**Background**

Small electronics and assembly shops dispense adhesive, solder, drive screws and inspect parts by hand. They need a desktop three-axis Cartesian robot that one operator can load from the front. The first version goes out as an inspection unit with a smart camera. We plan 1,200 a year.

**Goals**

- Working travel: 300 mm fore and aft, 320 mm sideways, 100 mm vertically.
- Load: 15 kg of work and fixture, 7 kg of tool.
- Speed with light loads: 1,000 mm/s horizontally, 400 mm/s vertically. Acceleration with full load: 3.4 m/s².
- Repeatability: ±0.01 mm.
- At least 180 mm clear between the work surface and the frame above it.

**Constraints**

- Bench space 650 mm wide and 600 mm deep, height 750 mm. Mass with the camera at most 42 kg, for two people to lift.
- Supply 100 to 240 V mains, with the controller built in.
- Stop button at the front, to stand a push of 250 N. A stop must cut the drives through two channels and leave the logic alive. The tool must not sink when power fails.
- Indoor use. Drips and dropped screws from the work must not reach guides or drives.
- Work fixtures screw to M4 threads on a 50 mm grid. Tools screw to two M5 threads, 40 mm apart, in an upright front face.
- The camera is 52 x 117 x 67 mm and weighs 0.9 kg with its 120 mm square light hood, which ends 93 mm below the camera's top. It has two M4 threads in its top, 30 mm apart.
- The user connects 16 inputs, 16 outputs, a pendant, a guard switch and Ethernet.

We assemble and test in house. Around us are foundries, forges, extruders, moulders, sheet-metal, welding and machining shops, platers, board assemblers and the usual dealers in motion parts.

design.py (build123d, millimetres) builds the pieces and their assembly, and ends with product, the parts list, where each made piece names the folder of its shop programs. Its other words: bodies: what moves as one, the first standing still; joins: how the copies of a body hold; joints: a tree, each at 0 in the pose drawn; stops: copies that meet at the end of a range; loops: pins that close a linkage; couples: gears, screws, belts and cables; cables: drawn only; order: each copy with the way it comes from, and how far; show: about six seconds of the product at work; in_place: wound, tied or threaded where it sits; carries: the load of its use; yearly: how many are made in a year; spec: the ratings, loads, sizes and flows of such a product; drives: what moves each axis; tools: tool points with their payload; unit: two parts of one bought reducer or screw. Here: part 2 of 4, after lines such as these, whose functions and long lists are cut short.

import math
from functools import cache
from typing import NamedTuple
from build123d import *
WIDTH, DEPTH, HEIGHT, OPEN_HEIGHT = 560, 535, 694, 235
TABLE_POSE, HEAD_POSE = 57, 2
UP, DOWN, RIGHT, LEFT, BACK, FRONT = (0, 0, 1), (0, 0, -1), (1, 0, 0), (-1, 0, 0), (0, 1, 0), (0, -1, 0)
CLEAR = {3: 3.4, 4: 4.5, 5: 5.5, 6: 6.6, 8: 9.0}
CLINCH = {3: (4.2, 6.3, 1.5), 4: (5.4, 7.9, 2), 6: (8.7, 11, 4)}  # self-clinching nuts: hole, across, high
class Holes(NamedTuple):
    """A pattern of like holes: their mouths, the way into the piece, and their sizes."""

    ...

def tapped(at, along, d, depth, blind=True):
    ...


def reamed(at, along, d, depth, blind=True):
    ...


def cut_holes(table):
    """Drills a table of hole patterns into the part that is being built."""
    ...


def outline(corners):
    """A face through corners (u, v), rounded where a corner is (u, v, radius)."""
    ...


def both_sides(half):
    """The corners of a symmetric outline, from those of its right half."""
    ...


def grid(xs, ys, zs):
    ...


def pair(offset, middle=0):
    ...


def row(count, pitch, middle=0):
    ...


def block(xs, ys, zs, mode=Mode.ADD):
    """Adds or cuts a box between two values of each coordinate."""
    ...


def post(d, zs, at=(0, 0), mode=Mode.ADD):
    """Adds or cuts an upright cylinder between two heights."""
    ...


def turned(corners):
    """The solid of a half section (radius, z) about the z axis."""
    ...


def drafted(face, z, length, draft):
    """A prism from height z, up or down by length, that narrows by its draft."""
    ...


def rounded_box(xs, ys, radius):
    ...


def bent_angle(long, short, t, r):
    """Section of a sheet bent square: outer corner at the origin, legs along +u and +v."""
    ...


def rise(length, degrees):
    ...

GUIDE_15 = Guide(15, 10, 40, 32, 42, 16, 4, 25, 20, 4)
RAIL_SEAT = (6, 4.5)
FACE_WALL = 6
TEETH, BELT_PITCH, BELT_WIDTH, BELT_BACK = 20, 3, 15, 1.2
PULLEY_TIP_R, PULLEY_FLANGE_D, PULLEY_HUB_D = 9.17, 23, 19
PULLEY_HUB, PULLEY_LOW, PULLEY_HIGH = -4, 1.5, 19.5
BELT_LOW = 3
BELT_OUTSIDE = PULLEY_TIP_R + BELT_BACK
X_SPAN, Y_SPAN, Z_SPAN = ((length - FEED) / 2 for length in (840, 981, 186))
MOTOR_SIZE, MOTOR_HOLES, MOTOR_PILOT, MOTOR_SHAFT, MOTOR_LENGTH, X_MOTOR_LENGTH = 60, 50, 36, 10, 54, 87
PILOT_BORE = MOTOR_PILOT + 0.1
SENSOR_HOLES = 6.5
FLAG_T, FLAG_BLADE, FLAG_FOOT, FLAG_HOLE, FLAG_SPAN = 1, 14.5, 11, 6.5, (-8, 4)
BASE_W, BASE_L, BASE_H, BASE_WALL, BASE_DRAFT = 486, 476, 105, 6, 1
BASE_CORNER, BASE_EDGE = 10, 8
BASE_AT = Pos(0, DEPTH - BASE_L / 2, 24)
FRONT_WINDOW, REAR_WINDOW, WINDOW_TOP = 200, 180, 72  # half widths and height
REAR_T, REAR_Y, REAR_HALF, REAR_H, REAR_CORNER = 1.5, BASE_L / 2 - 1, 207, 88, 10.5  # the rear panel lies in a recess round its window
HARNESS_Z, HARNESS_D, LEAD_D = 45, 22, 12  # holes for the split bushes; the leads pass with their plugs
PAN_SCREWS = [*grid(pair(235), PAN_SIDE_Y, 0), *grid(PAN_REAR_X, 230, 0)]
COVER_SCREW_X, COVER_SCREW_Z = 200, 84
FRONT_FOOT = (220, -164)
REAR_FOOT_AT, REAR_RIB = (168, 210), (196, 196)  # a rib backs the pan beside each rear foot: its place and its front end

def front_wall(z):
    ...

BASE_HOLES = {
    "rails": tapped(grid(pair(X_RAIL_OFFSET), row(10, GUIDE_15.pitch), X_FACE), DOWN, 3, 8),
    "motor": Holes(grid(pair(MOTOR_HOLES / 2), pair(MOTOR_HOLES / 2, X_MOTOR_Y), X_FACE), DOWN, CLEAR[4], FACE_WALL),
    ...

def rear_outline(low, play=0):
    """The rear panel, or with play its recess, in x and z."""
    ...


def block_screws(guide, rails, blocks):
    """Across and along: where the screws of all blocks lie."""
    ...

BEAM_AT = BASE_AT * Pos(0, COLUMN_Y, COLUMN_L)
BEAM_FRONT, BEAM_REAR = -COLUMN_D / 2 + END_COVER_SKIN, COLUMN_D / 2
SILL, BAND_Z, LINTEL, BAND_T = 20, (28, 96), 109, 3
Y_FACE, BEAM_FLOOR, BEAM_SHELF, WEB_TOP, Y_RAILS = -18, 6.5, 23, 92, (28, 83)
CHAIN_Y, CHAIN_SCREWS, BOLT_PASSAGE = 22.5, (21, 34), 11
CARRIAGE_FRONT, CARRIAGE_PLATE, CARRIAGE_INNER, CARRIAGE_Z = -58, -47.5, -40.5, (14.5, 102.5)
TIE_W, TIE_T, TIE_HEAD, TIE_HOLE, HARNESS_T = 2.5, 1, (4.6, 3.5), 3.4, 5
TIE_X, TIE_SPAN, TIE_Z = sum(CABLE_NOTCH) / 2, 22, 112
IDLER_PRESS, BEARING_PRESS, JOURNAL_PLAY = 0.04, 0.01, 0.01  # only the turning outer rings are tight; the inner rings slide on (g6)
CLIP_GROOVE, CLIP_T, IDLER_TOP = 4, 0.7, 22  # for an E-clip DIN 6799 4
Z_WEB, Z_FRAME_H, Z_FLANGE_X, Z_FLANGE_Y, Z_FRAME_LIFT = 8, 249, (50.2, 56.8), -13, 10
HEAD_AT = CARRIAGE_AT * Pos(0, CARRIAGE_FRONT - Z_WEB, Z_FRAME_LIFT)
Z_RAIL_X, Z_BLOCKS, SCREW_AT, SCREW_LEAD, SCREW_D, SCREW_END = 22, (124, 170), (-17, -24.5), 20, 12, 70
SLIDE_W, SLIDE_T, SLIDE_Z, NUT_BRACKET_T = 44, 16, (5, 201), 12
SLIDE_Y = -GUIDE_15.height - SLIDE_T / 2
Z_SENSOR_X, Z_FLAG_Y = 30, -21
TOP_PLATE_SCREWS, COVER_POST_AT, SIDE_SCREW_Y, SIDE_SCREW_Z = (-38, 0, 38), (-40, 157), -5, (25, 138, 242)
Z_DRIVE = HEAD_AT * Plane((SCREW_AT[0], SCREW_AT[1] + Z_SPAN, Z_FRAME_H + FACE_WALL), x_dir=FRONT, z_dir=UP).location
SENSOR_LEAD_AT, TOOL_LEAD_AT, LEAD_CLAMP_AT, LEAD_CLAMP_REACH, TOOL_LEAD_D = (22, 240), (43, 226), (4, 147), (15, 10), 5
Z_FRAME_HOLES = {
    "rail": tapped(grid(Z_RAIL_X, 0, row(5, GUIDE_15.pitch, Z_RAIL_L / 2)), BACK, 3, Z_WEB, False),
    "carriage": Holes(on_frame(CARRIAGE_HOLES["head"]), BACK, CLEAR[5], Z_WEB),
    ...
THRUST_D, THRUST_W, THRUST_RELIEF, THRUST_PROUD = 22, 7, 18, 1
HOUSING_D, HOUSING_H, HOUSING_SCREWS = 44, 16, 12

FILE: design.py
HOUSING_GAP = 0.3  # under the top plate, so that the screws clamp the outer rings whatever their tolerance
Z_SLACKEN, Z_TIGHTEN, TOP_PLATE_REAR = 0.5, 1.5, 70.5  # the motor's way from the belt's nominal span: toward the screw, and away from it
Z_TAKE_UP = Z_SLACKEN + Z_TIGHTEN
Z_MOTOR_AT = (SCREW_AT[0], SCREW_AT[1] + Z_SPAN)
Z_MOTOR_SCREWS = grid(pair(MOTOR_HOLES / 2, Z_MOTOR_AT[0]), pair(MOTOR_HOLES / 2, Z_MOTOR_AT[1]), FACE_WALL)
Z_SLOTS = [((x, y + (Z_TIGHTEN - Z_SLACKEN) / 2), width) for (x, y, *_), width in [(Z_MOTOR_AT, PILOT_BORE), *[(p, CLEAR[4]) for p in Z_MOTOR_SCREWS]]]
TOP_PLATE_AT = HEAD_AT * Pos(0, 0, Z_FRAME_H)
REAR_SCREW_X = 25
TOP_PLATE_HOLES = {
    "frame": Holes(grid(TOP_PLATE_SCREWS, Z_WEB / 2, FACE_WALL), DOWN, CLEAR[4], FACE_WALL),
    "housing": Holes(grid(pair(HOUSING_SCREWS, SCREW_AT[0]), pair(HOUSING_SCREWS, SCREW_AT[1]), FACE_WALL), DOWN, CLEAR[4], FACE_WALL),
    "cover": tapped(grid(pair(REAR_SCREW_X), TOP_PLATE_REAR, FACE_WALL / 2), FRONT, 3, 7),
}


def top_plate_outline():
    return outline([(-42, -47, 6), (8, -47, 6), (8, -4, 6), (45, -4, 3), (45, 12, 3), (32, 20, 6), (32, TOP_PLATE_REAR, 3), (-49, TOP_PLATE_REAR, 9), (-49, -4, 6)])


def make_top_plate():
    with BuildPart() as plate:
        with BuildSketch():
            add(top_plate_outline())
            for at, width in Z_SLOTS:
                with Locations(at):
                    SlotCenterToCenter(Z_TAKE_UP, width, rotation=90, mode=Mode.SUBTRACT)
            with Locations(SCREW_AT):
                Circle(THRUST_RELIEF / 2, mode=Mode.SUBTRACT)
        extrude(amount=FACE_WALL)
        post(THRUST_D, (0, THRUST_PROUD), SCREW_AT, Mode.SUBTRACT)
        cut_holes(TOP_PLATE_HOLES)
    return plate.part


HOUSING_HOLES = {"screws": tapped(grid(pair(HOUSING_SCREWS), pair(HOUSING_SCREWS), 0), DOWN, 4, 9)}
THRUST_SEAT = THRUST_PROUD + HOUSING_GAP - 2 * THRUST_W


def make_bearing_housing():
    """Origin in the middle of its top face."""
    r, bore, relief = HOUSING_D / 2, THRUST_D / 2, THRUST_RELIEF / 2
    section = [(bore + 0.4, 0), (r - 0.5, 0), (r, -0.5), (r, -HOUSING_H), (relief, -HOUSING_H), (relief, THRUST_SEAT), (bore, THRUST_SEAT), (bore, -0.4)]
    with BuildPart() as housing:
        revolve(Plane.XZ * outline(section), Axis.Z)
        cut_holes(HOUSING_HOLES)
    return housing.part


# Z slide, nut bracket and tool mount
Z_BLOCK_SCREWS = block_screws(GUIDE_15, [Z_RAIL_X], Z_BLOCKS)
SLIDE_TOP_SCREWS, SLIDE_FOOT_SCREWS = (7, 21), pair(14, Z_RAIL_X)
SLIDE_FRONT = SLIDE_Y - SLIDE_T / 2
HIDDEN_SCREWS = [p for name in ("carriage", "clamp keyways") for p in Z_FRAME_HOLES[name].at if p[0] > 0]  # a key reaches them with the slide at home
SLIDE_HOLES = {
    "blocks": Holes(grid(Z_BLOCK_SCREWS[0], SLIDE_FRONT, Z_BLOCK_SCREWS[1]), BACK, CLEAR[3], SLIDE_T, seat=(6, 7)),
    "keyways": Holes([(x, SLIDE_FRONT, z) for x, _, z in HIDDEN_SCREWS], BACK, CLEAR[4], SLIDE_T),
    "lead clamp": tapped([(LEAD_CLAMP_AT[0], SLIDE_FRONT, LEAD_CLAMP_AT[1])], BACK, 3, 7),
    "top": tapped(grid(SLIDE_TOP_SCREWS, SLIDE_Y, SLIDE_Z[1]), DOWN, 5, 11),
    "foot": tapped(grid(SLIDE_FOOT_SCREWS, SLIDE_Y, SLIDE_Z[0]), UP, 5, 10),
    "pin": reamed([(Z_RAIL_X, SLIDE_Y, SLIDE_Z[0])], UP, 4, 6),
}


def make_z_slide():
    with BuildPart() as slide:
        block(pair(SLIDE_W / 2, Z_RAIL_X), pair(SLIDE_T / 2, SLIDE_Y), SLIDE_Z)
        cut_holes(SLIDE_HOLES)
    return slide.part


NUT_D, NUT_L, NUT_FLANGE_D, NUT_FLATS, NUT_FLANGE_T, NUT_SCREWS = 24, 45, 44, 28, 10, (8.5, 14.7)  # ball nut 12 x 20
NUT_BRACKET_AT = HEAD_AT * Pos(0, 0, SLIDE_Z[1])
NUT_BORE = NUT_D + 0.1
NUT_ARM_W = 24  # wider than the slide that it lies on: it takes the blow at the stops
NUT_BRACKET_HOLES = {
    "slide": Holes(grid(SLIDE_TOP_SCREWS, SLIDE_Y, NUT_BRACKET_T), DOWN, CLEAR[5], NUT_BRACKET_T, seat=(9.5, 5.3)),
    "nut": tapped(grid(pair(NUT_SCREWS[0], SCREW_AT[0]), pair(NUT_SCREWS[1], SCREW_AT[1]), NUT_BRACKET_T), DOWN, 4, NUT_BRACKET_T, False),
    "flag": tapped([(Z_SENSOR_X + FLAG_HOLE, Z_FLAG_Y, NUT_BRACKET_T)], DOWN, 3, 7),
}


def nut_bracket_outline():
    front, back = pair(NUT_ARM_W / 2, SLIDE_Y)
    return outline([(-42, -3, 3), (-42, -30), (-32, -46, 3), (-2, -46, 3), (6, front, 6), (SLIDE_W, front, 2), (SLIDE_W, back, 2), (1, back, 5.5), (1, -3, 3)])


def make_nut_bracket():
    with BuildPart() as bracket:
        extrude(nut_bracket_outline(), NUT_BRACKET_T)
        post(NUT_BORE, (0, NUT_BRACKET_T), SCREW_AT, Mode.SUBTRACT)
        cut_holes(NUT_BRACKET_HOLES)
    return bracket.part


MOUNT_HALF, MOUNT_Y, MOUNT_T, TOOL_SCREWS, TOOL_LEAD = 44, (-62, -14), 13, 20, (-8, -23)  # origin on its underside
MOUNT_AT = HEAD_AT * Pos(0, 0, SLIDE_Z[0] - MOUNT_T)
MOUNT_HOLES = {
    "slide": Holes(grid(SLIDE_FOOT_SCREWS, SLIDE_Y, 0), UP, CLEAR[5], MOUNT_T, seat=(9.5, 5.3)),
    "pin": reamed([(Z_RAIL_X, SLIDE_Y, 0)], UP, 4, MOUNT_T, False),
    "tool": tapped(grid(pair(TOOL_SCREWS), MOUNT_Y[0], MOUNT_T / 2), BACK, 5, 13),
    "lead": Holes([(*TOOL_LEAD, 0)], UP, LEAD_D, MOUNT_T),
    **{f"side {side}": tapped([(side * MOUNT_HALF, -34, MOUNT_T / 2 - 1)], (-side, 0, 0), 4, 7) for side in (-1, 1)},
}


def mount_outline():
    return rounded_box(pair(MOUNT_HALF), MOUNT_Y, 1.5)


def make_tool_mount():
    with BuildPart() as mount:
        extrude(mount_outline(), MOUNT_T)
        cut_holes(MOUNT_HOLES)
    return mount.part


# ---------------------------------------------------------------- head covers, dimensioned like the Z frame
HEAD_W, HEAD_WALL, HEAD_DRAFT, HEAD_CORNER, HEAD_EDGE, HEAD_REAR_EDGE = 120, 2.5, 1, 21, 9, 15
HEAD_FRONT, HEAD_SEAM, HEAD_REAR = -53, 23, TOP_PLATE_REAR + HEAD_WALL
HEAD_FOOT, HEAD_STEP, HEAD_TOP = -1, 109, HEIGHT - HEAD_AT.position.Z
HEAD_NOTCH, CROWN_INSET, CROWN_H = (48, 8), 11, 1.5
CHIN_Y, CHIN_ANGLE = 32, 45
HEAD_COVER_HOLES = {f"side {side}": Holes(grid(side * HEAD_W / 2, SIDE_SCREW_Y, SIDE_SCREW_Z), (-side, 0, 0), CLEAR[4], HEAD_WALL + 1) for side in (-1, 1)}
REAR_COVER_HOLES = {"screws": Holes([*grid(pair(REAR_SCREW_X), HEAD_REAR, Z_FRAME_H + FACE_WALL / 2), (COVER_POST_AT[0], HEAD_REAR, COVER_POST_AT[1])], FRONT, CLEAR[3], HEAD_WALL)}


def head_face(inset, low):
    """The head's outline from the front, so far inside its skin."""
    return outline(both_sides([(HEAD_W / 2 - inset, low), (HEAD_W / 2 - inset, HEAD_TOP - inset, HEAD_CORNER - inset)]))


def head_front_body(inset=0):
    """The front half as a solid that runs on below its foot; with an inset, the room inside."""
    low, front = HEAD_FOOT - 40 - inset, HEAD_FRONT + inset
    with BuildPart(mode=Mode.PRIVATE) as body:
        add(Plane.XZ.offset(-HEAD_SEAM) * drafted(head_face(inset, low), 0, HEAD_SEAM - front, HEAD_DRAFT))
        fillet(body.faces().sort_by(Axis.Y)[0].edges().sort_by(Axis.Z)[1:], HEAD_EDGE - inset)
        edge = CROWN_INSET + inset / 2
        crown = outline(both_sides([(HEAD_W / 2 - edge, low + 5), (HEAD_W / 2 - edge, HEAD_TOP - edge, HEAD_CORNER - 6)]))
        add(Plane.XZ.offset(-front) * drafted(crown, 0, CROWN_H, 60))
    return body.part


def head_step():
    """What the beam takes out of the head's lower rear."""
    step = [(Z_WEB, HEAD_FOOT - 60), (Z_WEB, HEAD_STEP), (HEAD_SEAM + 1, HEAD_STEP + rise(HEAD_SEAM + 1 - Z_WEB, 2)), (HEAD_SEAM + 1, HEAD_FOOT - 60)]
    return Solid.extrude(Plane.YZ.offset(-HEAD_W) * outline(step), (2 * HEAD_W, 0, 0))


def head_cover_moulding():
    front = HEAD_FRONT - CROWN_H - 1
    foot = [(front, HEAD_FOOT), (HEAD_SEAM, HEAD_FOOT - rise(HEAD_SEAM - front, 1)), (HEAD_SEAM, HEAD_FOOT - 60), (front, HEAD_FOOT - 60)]
    with BuildPart(mode=Mode.PRIVATE) as cover:
        add(head_front_body())
        add(head_front_body(HEAD_WALL), mode=Mode.SUBTRACT)
        add(head_step(), mode=Mode.SUBTRACT)
        extrude(Plane.YZ * outline(foot), HEAD_W, both=True, mode=Mode.SUBTRACT)
        notch = outline(both_sides([(HEAD_NOTCH[0], HEAD_FOOT - 5), (HEAD_NOTCH[0], HEAD_NOTCH[1], 1.5)]))
        extrude(Plane.XZ.offset(-front) * notch, -8, mode=Mode.SUBTRACT)
    return cover.part


def make_head_cover():
    with BuildPart() as cover:
        add(head_cover_moulding())
        cut_holes(HEAD_COVER_HOLES)
    return cover.part


def head_rear_body(inset=0):
    """The overhang above the beam; with an inset, the room inside."""
    low, rear = HEAD_STEP + 1 + inset, HEAD_REAR - inset
    knee = CHIN_Y - rise(inset, CHIN_ANGLE / 2)
    chin = [(knee - 10, low - rise(10, CHIN_ANGLE)), (knee + 60, low + rise(60, CHIN_ANGLE)), (knee + 60, low - 20), (knee - 10, low - 20)]
    with BuildPart(mode=Mode.PRIVATE) as body:
        section = Plane.XZ.offset(-HEAD_SEAM) * head_face(inset, low)
        add(Solid.extrude_taper(-section, Vector(0, rear - HEAD_SEAM, 0), HEAD_DRAFT))
        fillet(body.faces().sort_by(Axis.Y)[-1].edges().sort_by(Axis.Z)[1:], HEAD_REAR_EDGE - inset)
        extrude(Plane.YZ * outline(chin), HEAD_W, both=True, mode=Mode.SUBTRACT)
    return body.part


def make_rear_cover():
    with BuildPart() as cover:
        add(head_rear_body())
        add(head_rear_body(HEAD_WALL), mode=Mode.SUBTRACT)
        cut_holes(REAR_COVER_HOLES)
    return cover.part


COVER_POST_D, COVER_POST_L, COVER_POST_TAP = 6, TOP_PLATE_REAR - Z_WEB, 8
COVER_POST_HOLES = {"foot": tapped([(0, 0, 0)], UP, 3, COVER_POST_TAP), "top": tapped([(0, 0, COVER_POST_L)], DOWN, 3, COVER_POST_TAP)}


def make_cover_post():
    with BuildPart() as pillar:
        post(COVER_POST_D, (0, COVER_POST_L))
        cut_holes(COVER_POST_HOLES)
    return pillar.part


# ---------------------------------------------------------------- tool: origin under the bracket's back, on the camera's top
BRACKET_W, BRACKET_H, BRACKET_T, BRACKET_TOE = 68, 56, 8, -56
TOOL_AT = MOUNT_AT * Pos(0, MOUNT_Y[0], -36)
CAMERA_HALF, CAMERA_Y, CAMERA_H, CAMERA_SCREWS = 26, (-43, 74), 67, (15, -37)
HOOD_HALF, HOOD_Y, HOOD_LOW = 60, -15, -91
BRACKET_HOLES = {
    "mount": Holes(grid(pair(TOOL_SCREWS), -BRACKET_T, 36 + MOUNT_T / 2), BACK, CLEAR[5], BRACKET_T),
    "camera": Holes(grid(pair(CAMERA_SCREWS[0]), CAMERA_SCREWS[1], 9), DOWN, CLEAR[4], 9, seat=(7.5, 4.2)),
    "side": tapped([(BRACKET_W / 2, -11, 12)], LEFT, 4, 8),
}


def bracket_section():
    t = BRACKET_T
    return outline([(0, 0, 0.5), (0, BRACKET_H, 0.5), (-2, BRACKET_H), (-t, BRACKET_H - 6), (-t, 34), (-30, 9), (BRACKET_TOE + 6, 9), (BRACKET_TOE, 3), (BRACKET_TOE, 0, 0.5)])


def make_tool_bracket():
    with BuildPart() as bracket:
        extrude(Plane.YZ * bracket_section(), BRACKET_W / 2, both=True)
        cut_holes(BRACKET_HOLES)
    return bracket.part


CAMERA_HOLES = {"top": tapped(grid(pair(CAMERA_SCREWS[0]), CAMERA_SCREWS[1], 0), DOWN, 4, 8)}
CAMERA_SOCKET, LIGHT_SOCKET = (TOOL_LEAD[0], TOOL_LEAD[1] - MOUNT_Y[0], 0), (CAMERA_HALF + 6, 60, -38)


def make_camera():
    front, rear = CAMERA_Y
    with BuildPart() as camera:
        extrude(rounded_box(pair(CAMERA_HALF), CAMERA_Y, 2), -CAMERA_H)
        block(pair(CAMERA_HALF + 1), (front - 1.5, front + 14), (-20, -2))
        post(30, (-CAMERA_H - 10, -CAMERA_H), (0, HOOD_Y))  # lens barrel
        with Locations(Pos(*LIGHT_SOCKET) * Rot(0, 90, 0)):
            Cylinder(4.5, 7, align=(Align.CENTER, Align.CENTER, Align.MAX))
        for side in (-1, 1):
            for y in (42, 60):  # cooling slots
                block(pair(1.5, side * CAMERA_HALF), pair(2, y), (-CAMERA_H + 2, -54), Mode.SUBTRACT)
            with Locations(*[Pos(side * CAMERA_HALF, y, z) * Rot(0, 90, 0) for y, z in ((18, -14), (18, -51), (32, -51))]):
                Cylinder(2.5, 2, mode=Mode.SUBTRACT)
        cut_holes(CAMERA_HOLES)
    return camera.part


def make_camera_guard():
    """The bright frame on the camera's face, with its three button rings."""
    front = CAMERA_Y[0]
    with BuildPart() as guard:
        for x in pair(17.5):
            block(pair(1.2, x), (front - 3, front - 1.5), (-36, -6))
            block(pair(1.2, x), (front - 1.5, front), (-36, -20))
            block((x, x * 0.65), (front - 3, front - 1.5), (-18, -16))
        block(pair(17.5), (front - 1.5, front), (-37.5, -35.5))
        with BuildSketch(Plane.XZ.offset(-front)):
            with Locations(*[(x, -32) for x in row(3, 9)]):
                Circle(4.2)
                Circle(2.8, mode=Mode.SUBTRACT)
        extrude(amount=1.5)
    return guard.part


def hood_tier(half, z, corner=5):
    square = both_sides([(half - corner, -half), (half, corner - half), (half, half - corner), (half - corner, half)])
    return Pos(0, HOOD_Y, z) * outline(square)


def make_light():
    """A stepped hood round the lens, with the lamp's driver in the hump before the camera."""
    low, top = HOOD_LOW, -CAMERA_H
    tiers = [(HOOD_HALF - 0.5, low), (HOOD_HALF, low + 8), (HOOD_HALF - 3.5, low + 13), (HOOD_HALF - 4, low + 21), (HOOD_HALF - 7, top)]
    front = HOOD_Y - HOOD_HALF + 9
    hump = lambda half, y0, y1, z: Pos(0, 0, z) * outline(both_sides([(half - 7, y0), (half, y0 + 7), (half, y1)]))
    with BuildPart() as light:
        loft([hood_tier(*tier) for tier in tiers], ruled=True)
        loft([hump(50, front, front + 54, top), hump(46.5, front + 4, front + 24, top + 28), hump(45, front + 5.5, front + 21, top + 29.5)], ruled=True)
        block(pair(CAMERA_HALF + 1.2), (CAMERA_Y[0] - 3.2, 0), (top, 0), Mode.SUBTRACT)
        add(Pos(0, HOOD_Y) * turned([(0, low), (50, low), (48, low + 6), (22, top - 4), (15, top - 4), (15, top), (0, top)]), mode=Mode.SUBTRACT)
        for x, y, _ in grid(pair(HOOD_HALF - 9), pair(HOOD_HALF - 9, HOOD_Y), 0):
            post(6, (low - 1.8, low), (x, y))
        post(6, (top + 29.5, top + 31), (-38, front + 13))
    return light.part


# ---------------------------------------------------------------- front cover: origin in the middle of its lower front edge
FRONT_HALF, FRONT_DEPTH, FRONT_KNEE, FRONT_SLOPE, FRONT_RUN, FRONT_WALL, FRONT_DRAFT = 229, 58, 79, 33, 54, 3, 1
RECESS_HALF, RECESS_FLOOR, RECESS_BACK = 67.5, 55, 50
FRONT_AT = Pos(0, 0, 5)
SLOPE = Plane((0, 0, FRONT_KNEE), x_dir=RIGHT, z_dir=(0, -math.sin(math.radians(FRONT_SLOPE)), math.cos(math.radians(FRONT_SLOPE))))
STOP_AT, START_AT = (-177, 33), (177, 33)  # along and up the slope
SWITCH_D, SWITCH_HOLE = 22, 22.5  # IEC 60947-5-1
FRONT_RIBS, FRONT_RIB_T, FRONT_RIB_Z = (*pair(COVER_SCREW_X), 2 * STOP_AT[0] + COVER_SCREW_X), (2.4, 1.4), (50, 95)
PANEL_AT, OVERLAY_SIZE, OVERLAY_T = (128.5, 35), (58, 56), 0.5
DISPLAY_AT, DISPLAY_SIZE, KEY_AT, KEY_SIZE, LAMPS = (6.5, 11.5), (26, 14), (13, -11.5), (10.5, 26), [(-2, -4.5), (-2, -19.5)]  # from the panel's middle
PANEL_SCREWS = [(x, y) for x in (-22, 25) for y in (-21, 17)]
PANEL_GAP = 8
LAN_AT, LAN_SIZE, LAN_SCREWS, LAN_BOSS = (43.5, 21), (16.4, 14), 13.5, 11
PENDANT_AT, DSUB_9, DSUB_15, DSUB_37 = (30, 76), 25, 33.3, 63.5  # D-subs to IEC 60807: distance of their screws
DSUB_NOSE, DSUB_CUTOUT = (8.6, 7.9, 2.5), (4.5, 11.4, 3.3)  # less wide than that distance by, height, corner; the cut-out passes the plug's shell
DSUB_WALL, DSUB_POCKET = 1.5, (41, 14)  # the cover is thinned behind the pendant socket, so that the plug mates fully
SIDE_SCREW_AT = (35, 11)
BOSS_Z = COVER_SCREW_Z + BASE_AT.position.Z - FRONT_AT.position.Z
BOSS_END = BASE_AT.position.Y + front_wall(COVER_SCREW_Z - 3.5)
BOSSES = grid(pair(COVER_SCREW_X), BOSS_END, BOSS_Z)
PANEL = SLOPE.location * Pos(*PANEL_AT)


def on_slope(points, origin=(0, 0)):
    return [tuple(SLOPE.from_local_coords((origin[0] + u, origin[1] + v, 0))) for u, v in points]


INTO_SLOPE = tuple(-SLOPE.z_dir)
FRONT_DRILLED = {
    "switches": Holes(on_slope([STOP_AT, START_AT]), INTO_SLOPE, SWITCH_HOLE, FRONT_WALL),
    "board": Holes(on_slope(PANEL_SCREWS, PANEL_AT), INTO_SLOPE, CLEAR[3], FRONT_WALL, sink=6.8),
    "lamps": Holes(on_slope(LAMPS, PANEL_AT), INTO_SLOPE, 3.2, FRONT_WALL),
    **{f"side {side}": Holes([(side * (FRONT_HALF + rise(SIDE_SCREW_AT[0] + 4, FRONT_DRAFT)), *SIDE_SCREW_AT)], (-side, 0, 0), CLEAR[4], FRONT_WALL + 0.5) for side in (-1, 1)},
}
FRONT_CORED = {"lan": Holes(grid(pair(LAN_SCREWS, LAN_AT[0]), LAN_BOSS, LAN_AT[1]), FRONT, 2.3, 8.5)}
SLOPE_WINDOWS = [(DISPLAY_AT, DISPLAY_SIZE), (KEY_AT, (KEY_SIZE[0] + 0.8, KEY_SIZE[1] + 0.8))]


def dsub_outline(screws, size, play=0):
    less, high, corner = size
    half, top = (screws - less) / 2 + rise(corner, 50) - corner + play, high / 2 + play
    return outline(both_sides([(half, top, corner + play), (half - rise(2 * top, 10), -top, corner + play)]))


def dsub_cutout(screws):
    """The standard cut-out for a socket behind its panel, with the slots for both posts."""
    with BuildSketch(mode=Mode.PRIVATE) as cutout:
        add(dsub_outline(screws, DSUB_CUTOUT))
        SlotCenterToCenter(screws, 3.2)
    return cutout.face()


def pendant_pocket():
    at = Plane.XZ.offset(-RECESS_BACK - DSUB_WALL) * Pos(*PENDANT_AT)
    return at * drafted(rounded_box(*[pair(size / 2) for size in DSUB_POCKET], 1.5), 0, -FRONT_WALL, -5)


def front_body(inset=0):
    """The cover as a solid that runs on below its foot; with an inset, the room inside."""
    knee = FRONT_KNEE - rise(inset, 45 - FRONT_SLOPE / 2)
    top = FRONT_KNEE + rise(FRONT_RUN, FRONT_SLOPE) - inset
    run = inset + (top - knee) / rise(1, FRONT_SLOPE)
    side = [(inset, -20), (FRONT_DEPTH, -20), (FRONT_DEPTH, top + 0.1), (run, top), (inset, knee)]
    plan = both_sides([(FRONT_HALF - inset, 0), (FRONT_HALF - inset + rise(FRONT_DEPTH, FRONT_DRAFT), FRONT_DEPTH)])
    recess = outline(both_sides([(RECESS_HALF + inset + 0.5, RECESS_FLOOR - inset - 0.5), (RECESS_HALF + inset + 0.5, 2 * FRONT_KNEE)]))
    with BuildPart(mode=Mode.PRIVATE) as body:
        extrude(Plane.YZ * outline(side), 2 * FRONT_HALF, both=True)
        extrude(outline(plan), 2 * FRONT_KNEE, both=True, mode=Mode.INTERSECT)
        add(Solid.extrude_taper(-(Plane.XZ * recess), Vector(0, RECESS_BACK + inset, 0), 1), mode=Mode.SUBTRACT)
        if not inset:
            fillet([e for e in body.edges() if e.center().Y < FRONT_DEPTH - 0.1 and e.center().Z > -19], 1.2)
    return body.part


def front_bosses():
    """Bosses for the two screws that the cover hangs on, and for the LAN jack."""
    made = [(p, 5.8, 24) for p in BOSSES] + [(p, 6.5, LAN_BOSS - 1) for p in FRONT_CORED["lan"].at]
    cones = [Solid.make_cone(d / 2, d / 2 + rise(length, 1), length, Plane(p, z_dir=FRONT)) for p, d, length in made]
    skin = front_body(1).fuse(Solid.make_box(2 * FRONT_HALF, 10, BOSS_Z + 8, Plane((-FRONT_HALF, FRONT_DEPTH, 0))))
    return [cone & skin for cone in cones]


def front_ribs():
    """Gussets under the slope: two take a blow on the stop button, and each upper boss stands on one."""
    (root, tip), high = FRONT_RIB_T, 2 * FRONT_KNEE
    side = outline([(1, FRONT_RIB_Z[0]), (FRONT_DEPTH, FRONT_RIB_Z[1]), (FRONT_DEPTH, high), (1, high)])
    gusset = front_body(1) & Solid.extrude(Plane.YZ.offset(-FRONT_HALF) * side, (2 * FRONT_HALF, 0, 0))
    plan = outline(both_sides([(root / 2, 1), (tip / 2, FRONT_DEPTH)]))
    return [gusset & Solid.extrude(Pos(x, 0) * plan, (0, 0, high)) for x in FRONT_RIBS]


def boss_bores():
    """The upper bosses are cored into the sloping wall, so that no lump is left."""
    floor = front_body(0.7 * FRONT_WALL).fuse(Solid.make_box(2 * FRONT_HALF, 10, BOSS_Z + 8, Plane((-FRONT_HALF, FRONT_DEPTH, 0))))
    return [Solid.make_cone(1.25, 1.25 - rise(24, 0.5), 24, Plane(p, z_dir=FRONT)) & floor for p in BOSSES]


def front_cover_moulding():
    foot = [(-1, 0), (FRONT_DEPTH + 1, -rise(FRONT_DEPTH, FRONT_DRAFT) - 0.1), (FRONT_DEPTH + 1, -30), (-1, -30)]
    with BuildPart(mode=Mode.PRIVATE) as cover:
        add(front_body())
        add(front_body(FRONT_WALL), mode=Mode.SUBTRACT)
        extrude(Plane.YZ * outline(foot), 2 * FRONT_HALF, both=True, mode=Mode.SUBTRACT)
        add(front_ribs())
        add(front_bosses())
        add(boss_bores(), mode=Mode.SUBTRACT)
        for at, size in SLOPE_WINDOWS:
            with Locations(PANEL * Pos(*at)):
                Box(*size, 2 * FRONT_WALL + 1, mode=Mode.SUBTRACT)
        block(pair(LAN_SIZE[0] / 2, LAN_AT[0]), (0, FRONT_WALL), pair(LAN_SIZE[1] / 2, LAN_AT[1]), Mode.SUBTRACT)
        add(pendant_pocket(), mode=Mode.SUBTRACT)
        extrude(Plane.XZ.offset(-RECESS_BACK) * Pos(*PENDANT_AT) * dsub_cutout(DSUB_15), FRONT_WALL, dir=BACK, mode=Mode.SUBTRACT)
        cut_holes(FRONT_CORED)
    return cover.part


def make_front_cover():
    with BuildPart() as cover:
        add(front_cover_moulding())
        cut_holes(FRONT_DRILLED)
    return cover.part


OVERLAY_CORNER, OVERLAY_KEY = 3, [size + 0.6 for size in KEY_SIZE]


def make_overlay():
    """A clear film that closes the display's window and both lamps' holes."""
    with BuildPart() as overlay:
        with BuildSketch():
            RectangleRounded(*OVERLAY_SIZE, OVERLAY_CORNER)
            with Locations(KEY_AT):
                SlotOverall(*OVERLAY_KEY[::-1], rotation=90, mode=Mode.SUBTRACT)
        extrude(amount=OVERLAY_T)
    return overlay.part


KEY_PROUD = 1.6
KEY_RIM, KEY_WALL, KEY_ROOM = 2, 0.8, 5.4


def key_skirt(rim, height):
    return drafted(rounded_box(pair(KEY_SIZE[0] / 2 + rim), pair(KEY_SIZE[1] / 2 + rim), rim + 1), -FRONT_WALL - PANEL_GAP, height, 1)


def make_key_pad():
    """Origin on the cover's face; its skirt stands on the board, over the two switches."""
    with BuildPart() as key:
        add(key_skirt(KEY_RIM, PANEL_GAP))
        add(key_skirt(KEY_RIM - KEY_WALL, KEY_ROOM), mode=Mode.SUBTRACT)
        with BuildSketch(Plane.XY.offset(-FRONT_WALL)):
            SlotOverall(*KEY_SIZE[::-1], rotation=90)
        extrude(amount=FRONT_WALL + KEY_PROUD, taper=1)
        fillet(key.edges().group_by(Axis.Z)[-1], 0.8)
    return key.part


# ---------------------------------------------------------------- bottom pan, rear panel and brackets, dimensioned like the base
PAN_T, PAN_R, PAN_FRONT, PAN_DROP, PAN_HALF = 2, 2, -BASE_L / 2 + 2, 18, BASE_W / 2 - 1.5
FLOOR_HALF, FLOOR_FRONT = FRONT_HALF - FRONT_WALL - 1, FRONT_WALL + 1 - BASE_AT.position.Y  # the pan runs on as the front cover's floor

BRACKET_SHEET, BRACKET_BEND, BRACKET_LEGS, BRACKET_HIGH, BRACKET_X, TAB_X = 2, 1.6, (18.5, 33), 12, 224.4, 236.5
TAB_Z = SIDE_SCREW_AT[1] + FRONT_AT.position.Z - BASE_AT.position.Z
FOOT_D, FEET = 30, [p for x, y in (FRONT_FOOT, REAR_FOOT_AT) for p in grid(pair(x), y, 0)]
FOOT_H = BASE_AT.position.Z - PAN_T
STANDOFF_L, BOARD_T = 8, 1.6
BOARD_Z = STANDOFF_L - PAN_T
DRIVER_SIZE, MAIN_SIZE, IO_SIZE, PANEL_SIZE = (104, 72), (170, 110), (120, 80), (56, 52)
DRIVERS_AT, MAIN_AT, IO_AT = [(-150, y) for y in (-80, 5, 90)], (0, -120), (0, 100)
SUPPLY_AT, SUPPLY_SIZE, FILTER_AT, RELAY_AT, EARTH_AT, BOND_AT = (165, 0), (115, 215, 30), (110, 150), (50, -10), (195, 160), (172, 160)
SUPPLY_SCREWS, FILTER_SCREWS, RELAY_SCREWS = (25, 75), 30, 30
REAR_FOOT, REAR_FOOT_HALF, REAR_WING = 18, REAR_WINDOW - 2, 4
FAN_AT, FAN_SCREWS, INLET_AT, INLET_SIZE, INLET_SCREWS = (-147, 38), 25, (105, 40), (47, 28), 20
IO_SOCKET_AT, GUARD_SOCKET_AT, CAMERA_JACK_AT = (-76, 18), (-94, 48), (-54, 48)
REAR_SCREWS = grid([*pair(55), *pair(135)], REAR_Y - 12, 0)
PAN_VENTS = [(x, y) for x in row(12, 9, -150) for y in (-165, -125)]
VENT_SIZE = (32, 4)


def board_holes(size):
    return grid(pair(size[0] / 2 - 5), pair(size[1] / 2 - 5), 0)


def under_pan(points):
    return [(x, y, -PAN_T) for x, y, _ in points]


MAIN_HOLES = [*board_holes(MAIN_SIZE), *grid(0, pair(37), 0)]
BOARDS = [*[(at, board_holes(DRIVER_SIZE)) for at in DRIVERS_AT], (MAIN_AT, MAIN_HOLES), (IO_AT, board_holes(IO_SIZE))]
STANDOFFS = [(at[0] + x, at[1] + y, 0) for at, holes in BOARDS for x, y, _ in holes]
PAN_HOLES = {
    "base": Holes(under_pan(PAN_SCREWS), UP, CLEAR[4], PAN_T),
    "feet": Holes(FEET, DOWN, CLINCH[6][0], PAN_T),
    "standoffs": Holes(under_pan(STANDOFFS), UP, 4.2, PAN_T),
    "supply": Holes(grid(pair(SUPPLY_SCREWS[0], SUPPLY_AT[0]), pair(SUPPLY_SCREWS[1], SUPPLY_AT[1]), -PAN_T), UP, CLEAR[4], PAN_T),
    "rear": Holes(under_pan(REAR_SCREWS), UP, CLEAR[3], PAN_T),
    "earth": Holes([(*EARTH_AT, -PAN_T), (*BOND_AT, -PAN_T)], UP, 4, PAN_T),
    "units": Holes([*grid(pair(FILTER_SCREWS, FILTER_AT[0]), FILTER_AT[1], -PAN_T), *grid(pair(RELAY_SCREWS, RELAY_AT[0]), RELAY_AT[1], -PAN_T)], UP, 4, PAN_T),
    "tabs": Holes(grid(pair(TAB_X), PAN_FRONT, TAB_Z), BACK, CLEAR[4], PAN_T),
}


def pan_outline():
    return outline(both_sides([(PAN_HALF, PAN_FRONT + PAN_T + PAN_R), (PAN_HALF, BASE_L / 2 - 1.5, BASE_CORNER)]))


def make_pan():
    bend = PAN_T + PAN_R
    with BuildPart() as pan:
        with BuildSketch():
            add(pan_outline())
            with Locations(*PAN_VENTS):
                SlotOverall(*VENT_SIZE, rotation=90, mode=Mode.SUBTRACT)
        extrude(amount=-PAN_T)
        lip = Plane((0, PAN_FRONT, 0), x_dir=BACK, z_dir=LEFT)
        extrude(lip * bent_angle(2 * bend, PAN_DROP - bend, PAN_T, PAN_R), PAN_HALF, both=True)
        floor = Plane((0, PAN_FRONT + PAN_T, -PAN_DROP), x_dir=FRONT, z_dir=LEFT)
        extrude(floor * bent_angle(PAN_FRONT + PAN_T - FLOOR_FRONT, 2 * bend, PAN_T, PAN_R), FLOOR_HALF, both=True)
        cut_holes(PAN_HOLES)
    return pan.part


COVER_BRACKETS_AT = [BASE_AT * Pos(side * BRACKET_X, PAN_FRONT, TAB_Z) * Rot(0, 90 - side * 90, 0) for side in (1, -1)]
COVER_BRACKET_HOLES = {
    "pan": Holes([(TAB_X - BRACKET_X, -BRACKET_SHEET, 0)], BACK, CLEAR[4], BRACKET_SHEET),
    "cover": Holes([(0, SIDE_SCREW_AT[0] - BASE_AT.position.Y - PAN_FRONT, 0)], RIGHT, CLINCH[4][0], BRACKET_SHEET),
}


def make_cover_bracket():
    """Origin in the middle of its outer corner."""
    with BuildPart() as bracket:
        extrude(Plane((0, 0, 0), x_dir=RIGHT, z_dir=DOWN) * bent_angle(*BRACKET_LEGS, BRACKET_SHEET, BRACKET_BEND), BRACKET_HIGH / 2, both=True)
        cut_holes(COVER_BRACKET_HOLES)
    return bracket.part


REAR_HOLES = {
    "fan": Holes(grid(pair(FAN_SCREWS, FAN_AT[0]), REAR_Y, pair(FAN_SCREWS, FAN_AT[1])), FRONT, CLEAR[4], REAR_T),
    "base": Holes([(x, REAR_Y, z) for name in ("rear top", "rear sides") for x, _, z in BASE_HOLES[name].at], FRONT, CLEAR[3], REAR_T),
    "camera jack": Holes(grid(pair(LAN_SCREWS, CAMERA_JACK_AT[0]), REAR_Y, CAMERA_JACK_AT[1]), FRONT, CLEAR[3], REAR_T),
    "inlet": Holes(grid(INLET_AT[0], REAR_Y - REAR_T, pair(INLET_SCREWS, INLET_AT[1])), BACK, CLINCH[3][0], REAR_T),
    "foot": Holes([(x, y, REAR_T) for x, y, _ in REAR_SCREWS], DOWN, CLINCH[3][0], REAR_T),
}


def rear_cutouts():
    """Fan grille, inlet and the three sockets, in the panel's x and z."""
    with BuildSketch(mode=Mode.PRIVATE) as cutouts:
        for z in row(7, 7):
            with Locations((FAN_AT[0], FAN_AT[1] + z)):
                SlotOverall(round(2 * math.sqrt(27**2 - z**2)), 4)
        with Locations(INLET_AT):
            RectangleRounded(INLET_SIZE[0] + 0.5, INLET_SIZE[1] + 0.5, 1)
        with Locations(CAMERA_JACK_AT):
            Rectangle(*LAN_SIZE)
        add([Pos(*IO_SOCKET_AT) * dsub_cutout(DSUB_37), Pos(*GUARD_SOCKET_AT) * dsub_cutout(DSUB_9)])
    return cutouts.sketch


def make_rear_panel():
    """It overlaps its window from outside, and is screwed to the base at the top and both sides, and to the pan at its foot."""
    with BuildPart() as panel:
        section = Plane((0, REAR_Y, 0), x_dir=FRONT, z_dir=LEFT)
        extrude(section * bent_angle(REAR_FOOT, REAR_H, REAR_T, REAR_T), REAR_FOOT_HALF, both=True)
        extrude(Plane.XZ.offset(-REAR_Y) * rear_outline(REAR_WING), REAR_T)
        extrude(Plane.XZ.offset(-REAR_Y) * rear_cutouts(), REAR_T, both=True, mode=Mode.SUBTRACT)
        cut_holes(REAR_HOLES)
    return panel.part


# ---------------------------------------------------------------- boards, with the places of their sockets
DRIVER_SOCKETS = {"power": (-30, -28), "step": (24, -29), "motor": (0, 29)}
MAIN_SOCKETS = {
    "stop": (-62, -47), "X sensor": (-42, -47), "pendant": (-18, -47), "lan": (14, -47), "panel": (44, -47), "start": (66, -47),
    "X step": (-62, 47), "Y step": (-42, 47), "Z step": (-22, 47), "io": (0, 47), "fan": (20, 47), "relay": (36, 47), "power": (60, 47),
    "Y sensor": (-77, -22), "Z sensor": (-77, 0), "camera": (-77, 22), "camera jack": (-64, 22), "guard": (77, -20),
}
IO_SOCKETS = {"bus": (0, -33), "field": (0, 32)}
PANEL_SOCKET = (-13, -8)


def bare_board(size, holes):
    with BuildPart() as board:
        with BuildSketch():
            RectangleRounded(*size, 2)
            with Locations(*[p[:2] for p in holes]):
                Circle(1.6, mode=Mode.SUBTRACT)
        extrude(amount=BOARD_T)
    return board.part


def make_driver_board():
    return bare_board(DRIVER_SIZE, board_holes(DRIVER_SIZE))


def make_main_board():
    return bare_board(MAIN_SIZE, MAIN_HOLES)


def make_io_board():
    return bare_board(IO_SIZE, board_holes(IO_SIZE))


PANEL_BOARD_SHIFT = (1.5, -3)
PANEL_BOARD_HOLES = [(x - PANEL_BOARD_SHIFT[0], y - PANEL_BOARD_SHIFT[1]) for x, y in PANEL_SCREWS]


def make_panel_board():
    return bare_board(PANEL_SIZE, PANEL_BOARD_HOLES)


# ---------------------------------------------------------------- bought: guides and drives
def rail_section(guide, play=0):
    half, race = guide.rail_w / 2 + play, guide.rail_h - 3
    return outline(both_sides([(half, 0), (half, race - 1), (half - 1, race), (half, race + 1), (half, guide.rail_h + play)]))


def rail_holes(guide, length):
    return Holes(grid(row(int(length // guide.pitch), guide.pitch), 0, guide.rail_h), DOWN, 3.5, guide.rail_h, seat=RAIL_SEAT)


def make_rail(guide, length):
    with BuildPart() as rail:
        extrude(Plane.YZ * rail_section(guide), length / 2, both=True)
        cut_holes({"screws": rail_holes(guide, length)})
    return rail.part


def block_holes(guide):
    return {"top": tapped(grid(pair(guide.holes_along / 2), pair(guide.holes_across / 2), guide.height), DOWN, 3, guide.holes_deep)}


def make_guide_block(guide):
    with BuildPart() as runner:
        block(pair(guide.block_l / 2 - 7), pair(guide.block_w / 2), (guide.gap, guide.height))
        block(pair(guide.block_l / 2), pair(guide.block_w / 2 - 0.5), (guide.gap, guide.height - 0.5))  # end caps and wipers
        extrude(Plane.YZ * rail_section(guide, 0.03), guide.block_l, both=True, mode=Mode.SUBTRACT)
        cut_holes(block_holes(guide))
    return runner.part


BRAKE_D, BRAKE_L, SHAFT_L, SHAFT_FLAT = 42, 35, 24, 4.5
MOTOR_TAPS = {"flange": tapped(grid(pair(MOTOR_HOLES / 2), pair(MOTOR_HOLES / 2), 0), DOWN, 4, 8)}


def motor_socket(length):
    return (0, MOTOR_SIZE / 2 + 6, 12 - length)


def rotor_profile(length, play=0):
    shaft, drum = MOTOR_SHAFT / 2 + play, 15 + play
    return [(0, 3 - length - play), (shaft, 3 - length - play), (shaft, 11 - length - play), (drum, 11 - length - play), (drum, play - 11), (shaft, play - 11), (shaft, SHAFT_L), (0, SHAFT_L)]


def make_motor(length):
    half = MOTOR_SIZE / 2
    square = lambda c: outline(both_sides([(half - c, -half), (half, c - half), (half, half - c), (half - c, half)]))
    with BuildPart() as motor:
        extrude(square(3), -11)
        extrude(square(6), -length)
        extrude(Pos(0, 0, -length) * square(3), 9)
        post(MOTOR_PILOT, (0, 1.5))
        block(pair(8), (half, half + 6), pair(6, 12 - length))  # socket
        add(turned(rotor_profile(length, 0.03)), mode=Mode.SUBTRACT)
        cut_holes(MOTOR_TAPS)
    return motor.part


def make_rotor(length):
    with BuildPart() as rotor:
        add(turned(rotor_profile(length)))
        block((SHAFT_FLAT, MOTOR_SHAFT), pair(MOTOR_SHAFT), (2, SHAFT_L), Mode.SUBTRACT)
        block(pair(MOTOR_SHAFT), (SHAFT_FLAT, MOTOR_SHAFT), (2, SHAFT_L), Mode.SUBTRACT)
    return rotor.part


def make_brake():
    with BuildPart() as brake:
        post(BRAKE_D, (-BRAKE_L, 0))
        chamfer(brake.edges().group_by(Axis.Z)[0], 1.5)
    return brake.part


def toothed_wheel(flanges=(PULLEY_LOW, PULLEY_HIGH - 1)):
    """Twenty teeth and their flanges."""
    with BuildPart(mode=Mode.PRIVATE) as wheel:
        with BuildSketch(Plane.XY.offset(PULLEY_LOW)):
            Circle(PULLEY_TIP_R)
            with PolarLocations(PULLEY_TIP_R - 0.2, TEETH, start_angle=180 / TEETH):
                Circle(1, mode=Mode.SUBTRACT)
        extrude(amount=PULLEY_HIGH - PULLEY_LOW)
        for z in flanges:
            post(PULLEY_FLANGE_D, (z, z + 1))
    return wheel.part


SET_SCREW_Z, KEY_BAR, KEY_Z = (PULLEY_HUB + PULLEY_LOW) / 2, (2, 10), 7
PULLEY_TAP = {
    "first flat": tapped([(PULLEY_HUB_D / 2, 0, SET_SCREW_Z)], LEFT, 3, 5.5, False),
    "second flat": tapped([(0, PULLEY_HUB_D / 2, SET_SCREW_Z)], FRONT, 3, 5.5, False),
}


def make_pulley():
    with BuildPart() as pulley:
        add(toothed_wheel())
        post(PULLEY_HUB_D, (PULLEY_HUB, PULLEY_LOW))
        post(MOTOR_SHAFT, (PULLEY_HUB, PULLEY_HIGH), mode=Mode.SUBTRACT)
        cut_holes(PULLEY_TAP)
    return pulley.part


SCREW_JOURNAL, SCREW_HUB_D = 8, 15


def make_screw_pulley():
    """It has no upper flange, so that the belt, once round the motor's pulley, slides down on to it."""
    with BuildPart() as pulley:
        add(toothed_wheel([PULLEY_LOW]))
        post(SCREW_HUB_D, (PULLEY_HUB, PULLEY_LOW))
        post(SCREW_JOURNAL, (PULLEY_HUB, PULLEY_HIGH), mode=Mode.SUBTRACT)
        block((0, SCREW_JOURNAL / 2 + 1), pair(KEY_BAR[0] / 2), (PULLEY_HUB, PULLEY_HIGH), Mode.SUBTRACT)
    return pulley.part


IDLER_BEARING = (5, 6.9, 7.3, 11, 5)  # bore, inner ring, outer ring, outside, width
THRUST_BEARING = (8, 12.5, 13.1, THRUST_D, THRUST_W)
IDLER_BEARING_Z = (PULLEY_LOW, PULLEY_HIGH - IDLER_BEARING[4])
IDLER_SLEEVE = (5.1, 7, PULLEY_HIGH - PULLEY_LOW - 2 * IDLER_BEARING[4])  # between the two inner rings


def make_idler():
    with BuildPart() as idler:
        add(toothed_wheel())
        post(9.5, (PULLEY_LOW, PULLEY_HIGH), mode=Mode.SUBTRACT)
        for z in IDLER_BEARING_Z:
            post(IDLER_BEARING[3] - BEARING_PRESS, (z, z + IDLER_BEARING[4]), mode=Mode.SUBTRACT)
    return idler.part


def make_ring(bore, outside, height):
    with BuildPart() as ring:
        with BuildSketch():
            Circle(outside / 2)
            Circle(bore / 2, mode=Mode.SUBTRACT)
        extrude(amount=height)
    return ring.part


def make_e_clip():
    with BuildPart() as clip:
        add(make_ring(CLIP_GROOVE, 9, CLIP_T))
        extrude(outline([(0, 1.6), (0, -1.6), (2, -1.6), (5, -2), (5, 2), (2, 1.6)]), CLIP_T, mode=Mode.SUBTRACT)
    return clip.part


def make_belt(span):
    with BuildPart() as belt:
        with BuildSketch(Plane.XY.offset(BELT_LOW)):
            with Locations((span / 2, 0)):
                SlotCenterToCenter(span, 2 * BELT_OUTSIDE)
                SlotCenterToCenter(span, 2 * PULLEY_TIP_R, mode=Mode.SUBTRACT)
        extrude(amount=BELT_WIDTH)
    return belt.part


SCREW_TOP, SCREW_SHOULDER = PULLEY_HIGH + 6, THRUST_SEAT - HOUSING_GAP - FACE_WALL  # like a pulley, from the top plate's upper face
LOCK_NUT_H = 5
SCREW_FRAME = Z_DRIVE * Pos(Z_SPAN, 0, 0)


def make_ball_screw():
    low, end = SCREW_END - Z_FRAME_H - FACE_WALL, SCREW_JOURNAL / 2
    with BuildPart() as screw:
        add(turned([(0, low), (SCREW_D / 2 - 1, low), (SCREW_D / 2, low + 1), (SCREW_D / 2, SCREW_SHOULDER), (end, SCREW_SHOULDER), (end, SCREW_TOP - 0.5), (end - 0.5, SCREW_TOP), (0, SCREW_TOP)]))
        block((end - 1.2, end), pair(KEY_BAR[0] / 2), pair(KEY_BAR[1] / 2, KEY_Z), Mode.SUBTRACT)
    return screw.part


def make_key():
    with BuildPart() as key:
        Box(KEY_BAR[0], *KEY_BAR)
    return key.part


BALL_NUT_HOLES = {"flange": Holes(grid(*map(pair, NUT_SCREWS), NUT_FLANGE_T), DOWN, CLEAR[4], NUT_FLANGE_T)}


def make_ball_nut():
    with BuildPart() as nut:
        post(NUT_FLANGE_D, (0, NUT_FLANGE_T))
        block(pair(NUT_FLATS / 2), pair(NUT_FLANGE_D), (0, NUT_FLANGE_T), Mode.INTERSECT)
        post(NUT_D, (NUT_FLANGE_T - NUT_L, 0))
        post(SCREW_D + 0.1, (-NUT_L, NUT_FLANGE_T), mode=Mode.SUBTRACT)
        cut_holes(BALL_NUT_HOLES)
    return nut.part


def make_buffer(d, length, thread, stud):
    """Origin under its steel foot. X and Y strike theirs end on; Z strikes its slim pins from the side."""
    with BuildPart() as buffer:
        post(d, (0, length))
        post(thread, (-stud, 0))
        with BuildSketch(Plane.XY.offset(length)):
            RegularPolygon(1.5, 6, major_radius=False)
        extrude(amount=-3, mode=Mode.SUBTRACT)
    return buffer.part


SENSOR_FOOT = {"screws": Holes(grid(pair(SENSOR_HOLES), 0, 3), DOWN, 3.2, 3)}


def make_sensor():
    with BuildPart() as sensor:
        with BuildSketch():
            SlotCenterToCenter(2 * SENSOR_HOLES, 6)
        extrude(amount=3)
        block(pair(3), pair(6.5), (0, 17))
        block(pair(4), pair(2.5), (7, 17), Mode.SUBTRACT)
        cut_holes(SENSOR_FOOT)
    return sensor.part


CHAIN_R, CHAIN_PITCH, CHAIN_LINKS, CHAIN_SWING = 30, 20, 14, 40  # a link swings one way only, from straight
CHAIN_H, CHAIN_W, CHAIN_ROOM, CHAIN_PIN, CHAIN_PLAY = 15, 28, (22, 10), 4, 0.1
CHAIN_FOOT = 8  # from the middle of the lower run to the fixed bracket's sole
CHAIN_AT = BEAM_AT * Pos(48, CHAIN_Y, BEAM_SHELF + CHAIN_FOOT)  # the first pin
CHAIN_END_TOP = CARRIAGE_Z[1] - BEAM_SHELF - CHAIN_FOOT - 2 * CHAIN_R
CHAIN_SOLE, CHAIN_TAPS = (10, 32), [CHAIN_AT.position.X - x for x in CHAIN_SCREWS]  # from an end bracket's pin
CHAIN_LANES = {"Z sensor": (-8.4, 3.5), "camera": (-3.4, TOOL_LEAD_D), "Z motor": (2.2, 5), "brake": (7.8, 5)}  # place and diameter of each cable
CHEEK_PARTING = (CHAIN_W + CHAIN_ROOM[0]) / 4
INNER_CHEEK, OUTER_CHEEK = (CHAIN_ROOM[0] / 2, CHEEK_PARTING - CHAIN_PLAY), (CHEEK_PARTING + CHAIN_PLAY, CHAIN_W / 2)


def root(rising_function, low, high):
    """Where a rising function passes zero, by halving."""
    while high - low > 1e-6:
        middle = (low + high) / 2
        low, high = (middle, high) if rising_function(middle) < 0 else (low, middle)
    return low


def chain_pins(run):
    """The chain's pins (x, z) on a track that runs straight so far, round the bend, and back."""

    def track(s):
        angle = min(max((s - run) / CHAIN_R, 0), math.pi)
        return min(s, run) + CHAIN_R * math.sin(angle) - max(s - run - math.pi * CHAIN_R, 0), CHAIN_R * (1 - math.cos(angle))

    along = [0]
    for _ in range(CHAIN_LINKS):
        along.append(root(lambda s: math.dist(track(s), track(along[-1])) - CHAIN_PITCH, along[-1], along[-1] + 2 * CHAIN_PITCH))
    return [track(s) for s in along]


@cache
def chain_turns(travel):
    pins = chain_pins(root(lambda run: chain_pins(run)[-1][0] - HEAD_POSE - travel, 0, CHAIN_LINKS * CHAIN_PITCH))
    headings = [0, *[math.degrees(math.atan2(b[1] - a[1], b[0] - a[0])) for a, b in zip(pins, pins[1:])], 180]
    return [round(after - before, 3) for before, after in zip(headings, headings[1:])]


def chain_places():
    places = [CHAIN_AT * Pos(-CHAIN_PITCH, 0, 0)]
    for turn in chain_turns(0)[:-1]:
        places.append(places[-1] * Pos(CHAIN_PITCH, 0, 0) * Rot(0, -turn, 0))
    return places[1:]


def chain_joint(x, pins):
    """Adds the two pins of the inner cheeks at x, or cuts their holes in the outer cheeks."""
    with Locations(*[Pos(x, y, 0) * Rot(90, 0, 0) for y in pair((INNER_CHEEK[1] + OUTER_CHEEK[1]) / 2)]):
        Cylinder(CHAIN_PIN / 2 + CHAIN_PLAY * (not pins), OUTER_CHEEK[1] - INNER_CHEEK[1], mode=Mode.ADD if pins else Mode.SUBTRACT)


def make_chain_link():
    """Origin on its pins. Its outer bar snaps open for the cables."""
    swing = CHAIN_H / 2 + 2 * CHAIN_PLAY
    with BuildPart() as link:
        with BuildSketch(Plane.XZ):
            with Locations((CHAIN_PITCH / 2, 0)):
                SlotCenterToCenter(CHAIN_PITCH, CHAIN_H)
        extrude(amount=CHAIN_W / 2, both=True)
        block(pair(2 * CHAIN_PITCH), pair(CHAIN_ROOM[0] / 2), pair(CHAIN_ROOM[1] / 2), Mode.SUBTRACT)
        block(pair(swing), pair(CHAIN_ROOM[0] / 2), pair(CHAIN_H), Mode.SUBTRACT)
        block(pair(swing, CHAIN_PITCH), pair(OUTER_CHEEK[0]), pair(CHAIN_H), Mode.SUBTRACT)
        for side in (-1, 1):
            block(pair(swing), (side * INNER_CHEEK[1], side * CHAIN_W), pair(CHAIN_H), Mode.SUBTRACT)
        chain_joint(0, pins=True)
        chain_joint(CHAIN_PITCH, pins=False)
    return link.part


def chain_end_taps(sole):
    return {"sole": tapped(grid(CHAIN_TAPS, 0, -sole), UP, 3, sole - CHAIN_ROOM[1] / 2, False)}


def make_chain_end(sole, pins):
    """An open, pivoting end bracket, origin on its pins: one is fixed to the beam, one travels with the carriage."""
    (inner, outer), half = INNER_CHEEK if pins else OUTER_CHEEK, CHAIN_ROOM[1] / 2
    with BuildPart() as end:
        block(CHAIN_SOLE, pair(outer), (-sole, half))
        block(CHAIN_SOLE, pair(CHAIN_ROOM[0] / 2), pair(half), Mode.SUBTRACT)
        for side in (-1, 1):
            block((-half, CHAIN_SOLE[0]), (side * inner, side * outer), pair(half))
        chain_joint(0, pins)
        cut_holes(chain_end_taps(sole))
    return end.part


def make_chain_grip():
    """The strain relief in each end bracket: a comb, into whose slits the cables are pressed."""
    with BuildPart() as grip:
        with BuildSketch(Plane.YZ):
            Rectangle(*CHAIN_ROOM)
            for lane, d in CHAIN_LANES.values():
                with Locations((lane, 0)):
                    Circle(d / 2, mode=Mode.SUBTRACT)
                    Rectangle(d / 2, CHAIN_H, align=(Align.CENTER, Align.MIN), mode=Mode.SUBTRACT)
        extrude(amount=4, both=True)
    return grip.part


def make_cable_tie(wall):
    """Drawn tight through two holes of a wall and round the cables behind it; origin inside the loop, under its head."""
    loop = wall + HARNESS_T
    with BuildPart() as tie:
        with BuildSketch(Plane.XZ):
            with Locations((0, -loop / 2)):
                RectangleRounded(TIE_SPAN + TIE_T, loop + 2 * TIE_T, TIE_T + 0.5)
                RectangleRounded(TIE_SPAN - TIE_T, loop, 0.5, mode=Mode.SUBTRACT)
        extrude(amount=TIE_W / 2, both=True)
        block(pair(TIE_HEAD[0] / 2), pair(TIE_HEAD[0] / 2), (0, TIE_HEAD[1]))
    return tie.part


SPACER_FLATS, SPACER_L, SPACER_STUD = 5, Y_FACE - BEAM_FRONT - BAND_T, 5.5
SPACER_TAP = {"top": tapped([(0, 0, SPACER_L)], DOWN, 3, 7)}


def make_band_spacer():
    """A hexagon standoff; its stud screws into the beam's web."""
    with BuildPart() as spacer:
        with BuildSketch():
            RegularPolygon(SPACER_FLATS / 2, 6, major_radius=False)
        extrude(amount=SPACER_L)
        post(3, (-SPACER_STUD, 0))
        cut_holes(SPACER_TAP)
    return spacer.part


LEAD_CLAMP_HOLES = {"screw": Holes([(0, -2, 0)], BACK, CLEAR[3], 2)}


def make_lead_clamp():
    """The moving end of the camera lead's loop snaps into it; origin on the slide's face, at its screw."""
    (aside, ahead), half = LEAD_CLAMP_REACH, TOOL_LEAD_D / 2 + 2
    with BuildPart() as clamp:
        with BuildSketch():
            add(outline([(4, 0), (-aside - half, 0), (-aside - half, -ahead - half, 3.5), (half - aside, -ahead - half, 3.5), (half - aside, -2), (4, -2)]))
            with Locations((-aside, -ahead)):
                Circle(TOOL_LEAD_D / 2, mode=Mode.SUBTRACT)
                Rectangle(0.7 * TOOL_LEAD_D, 2 * half, align=(Align.CENTER, Align.MAX), mode=Mode.SUBTRACT)
        extrude(amount=4, both=True)
        cut_holes(LEAD_CLAMP_HOLES)
    return clamp.part


# ---------------------------------------------------------------- bought: switches, sockets and supply
STOP_RING_T, STOP_NECK, START_NECK, SWITCH_NUT = 0.8, 36, 28, (28, 5)


def make_stop_switch():
    with BuildPart() as switch:
        add(turned([(0, -STOP_NECK), (10, -STOP_NECK), (10, -14), (11, -14), (11, 0), (13.5, 0), (13.5, 6), (12.5, 7), (0, 7)]))
    return switch.part


def make_stop_knob():
    with BuildPart() as knob:
        add(turned([(0, 7), (14.5, 7, 1), (15.5, 13), (16.5, 18, 3), (9, 20.5, 20), (0, 21)]))
    return knob.part


def make_start_switch():
    with BuildPart() as switch:
        add(turned([(0, -START_NECK), (10, -START_NECK), (10, -12), (11, -12), (11, 0), (14, 0), (13.5, 2.5, 1), (11, 2.5), (11, 1), (0, 1)]))
    return switch.part


def make_start_button():
    with BuildPart() as button:
        add(turned([(0, 1), (10.8, 1), (10.8, 3.5, 1), (0, 3.5)]))
    return button.part


def dsub_taps(screws):
    return {"jacks": tapped(grid(pair(screws / 2), 0, 0), DOWN, 3, 6, False)}


def make_dsub(screws):
    """Origin on the face of its flange."""
    with BuildPart() as socket:
        extrude(rounded_box(pair(screws / 2 + 3), pair(6.3), 1), -6)
        extrude(dsub_outline(screws, DSUB_NOSE), -11)
        extrude(dsub_outline(screws, DSUB_NOSE), 6)
        extrude(Pos(0, 0, 1) * dsub_outline(screws, DSUB_NOSE, -0.7), 6, mode=Mode.SUBTRACT)
        cut_holes(dsub_taps(screws))
    return socket.part


JACK_STUD = 7


def make_jack_screw():
    with BuildPart() as jack:
        with BuildSketch():
            RegularPolygon(2.5, 6, major_radius=False)
            Circle(1.4, mode=Mode.SUBTRACT)
        extrude(amount=6 - DSUB_WALL)
        post(3, (-JACK_STUD, 0.5))
    return jack.part


LAN_FLANGE = {"screws": Holes(grid(pair(LAN_SCREWS), 0, -2), UP, 3.2, 2)}
CAMERA_JACK_FLANGE = {"screws": tapped(grid(pair(LAN_SCREWS), 0, 0), DOWN, 3, 5, False)}


def make_rj45_jack(nose, flange):
    """Origin on the face of its flange."""
    with BuildPart() as jack:
        block(pair(LAN_SIZE[0] / 2 - 0.2), pair(LAN_SIZE[1] / 2 - 0.2), (-18, nose))
        extrude(rounded_box(pair(LAN_SCREWS + 4), pair(5), 3), -flange["screws"].depth)
        mouth = both_sides([(5.9, 4.6), (5.9, -2.4), (3.1, -2.4), (3.1, -4), (2, -4), (2, -5.4)])  # RJ45
        extrude(Pos(0, 0, nose) * outline(mouth[::-1]), -14, mode=Mode.SUBTRACT)
        with Locations(*grid(pair(5.5), -4.7, nose)):  # windows of the link and traffic lamps
            Box(3, 2, 1, mode=Mode.SUBTRACT)
        cut_holes(flange)
    return jack.part


SUPPLY_TAPS = {"foot": tapped(grid(*map(pair, SUPPLY_SCREWS), 0), UP, 4, 5)}
TERMINAL_Y, TERMINAL_Z, STRIP_H = SUPPLY_SIZE[1] / 2 - 6, 20, 6
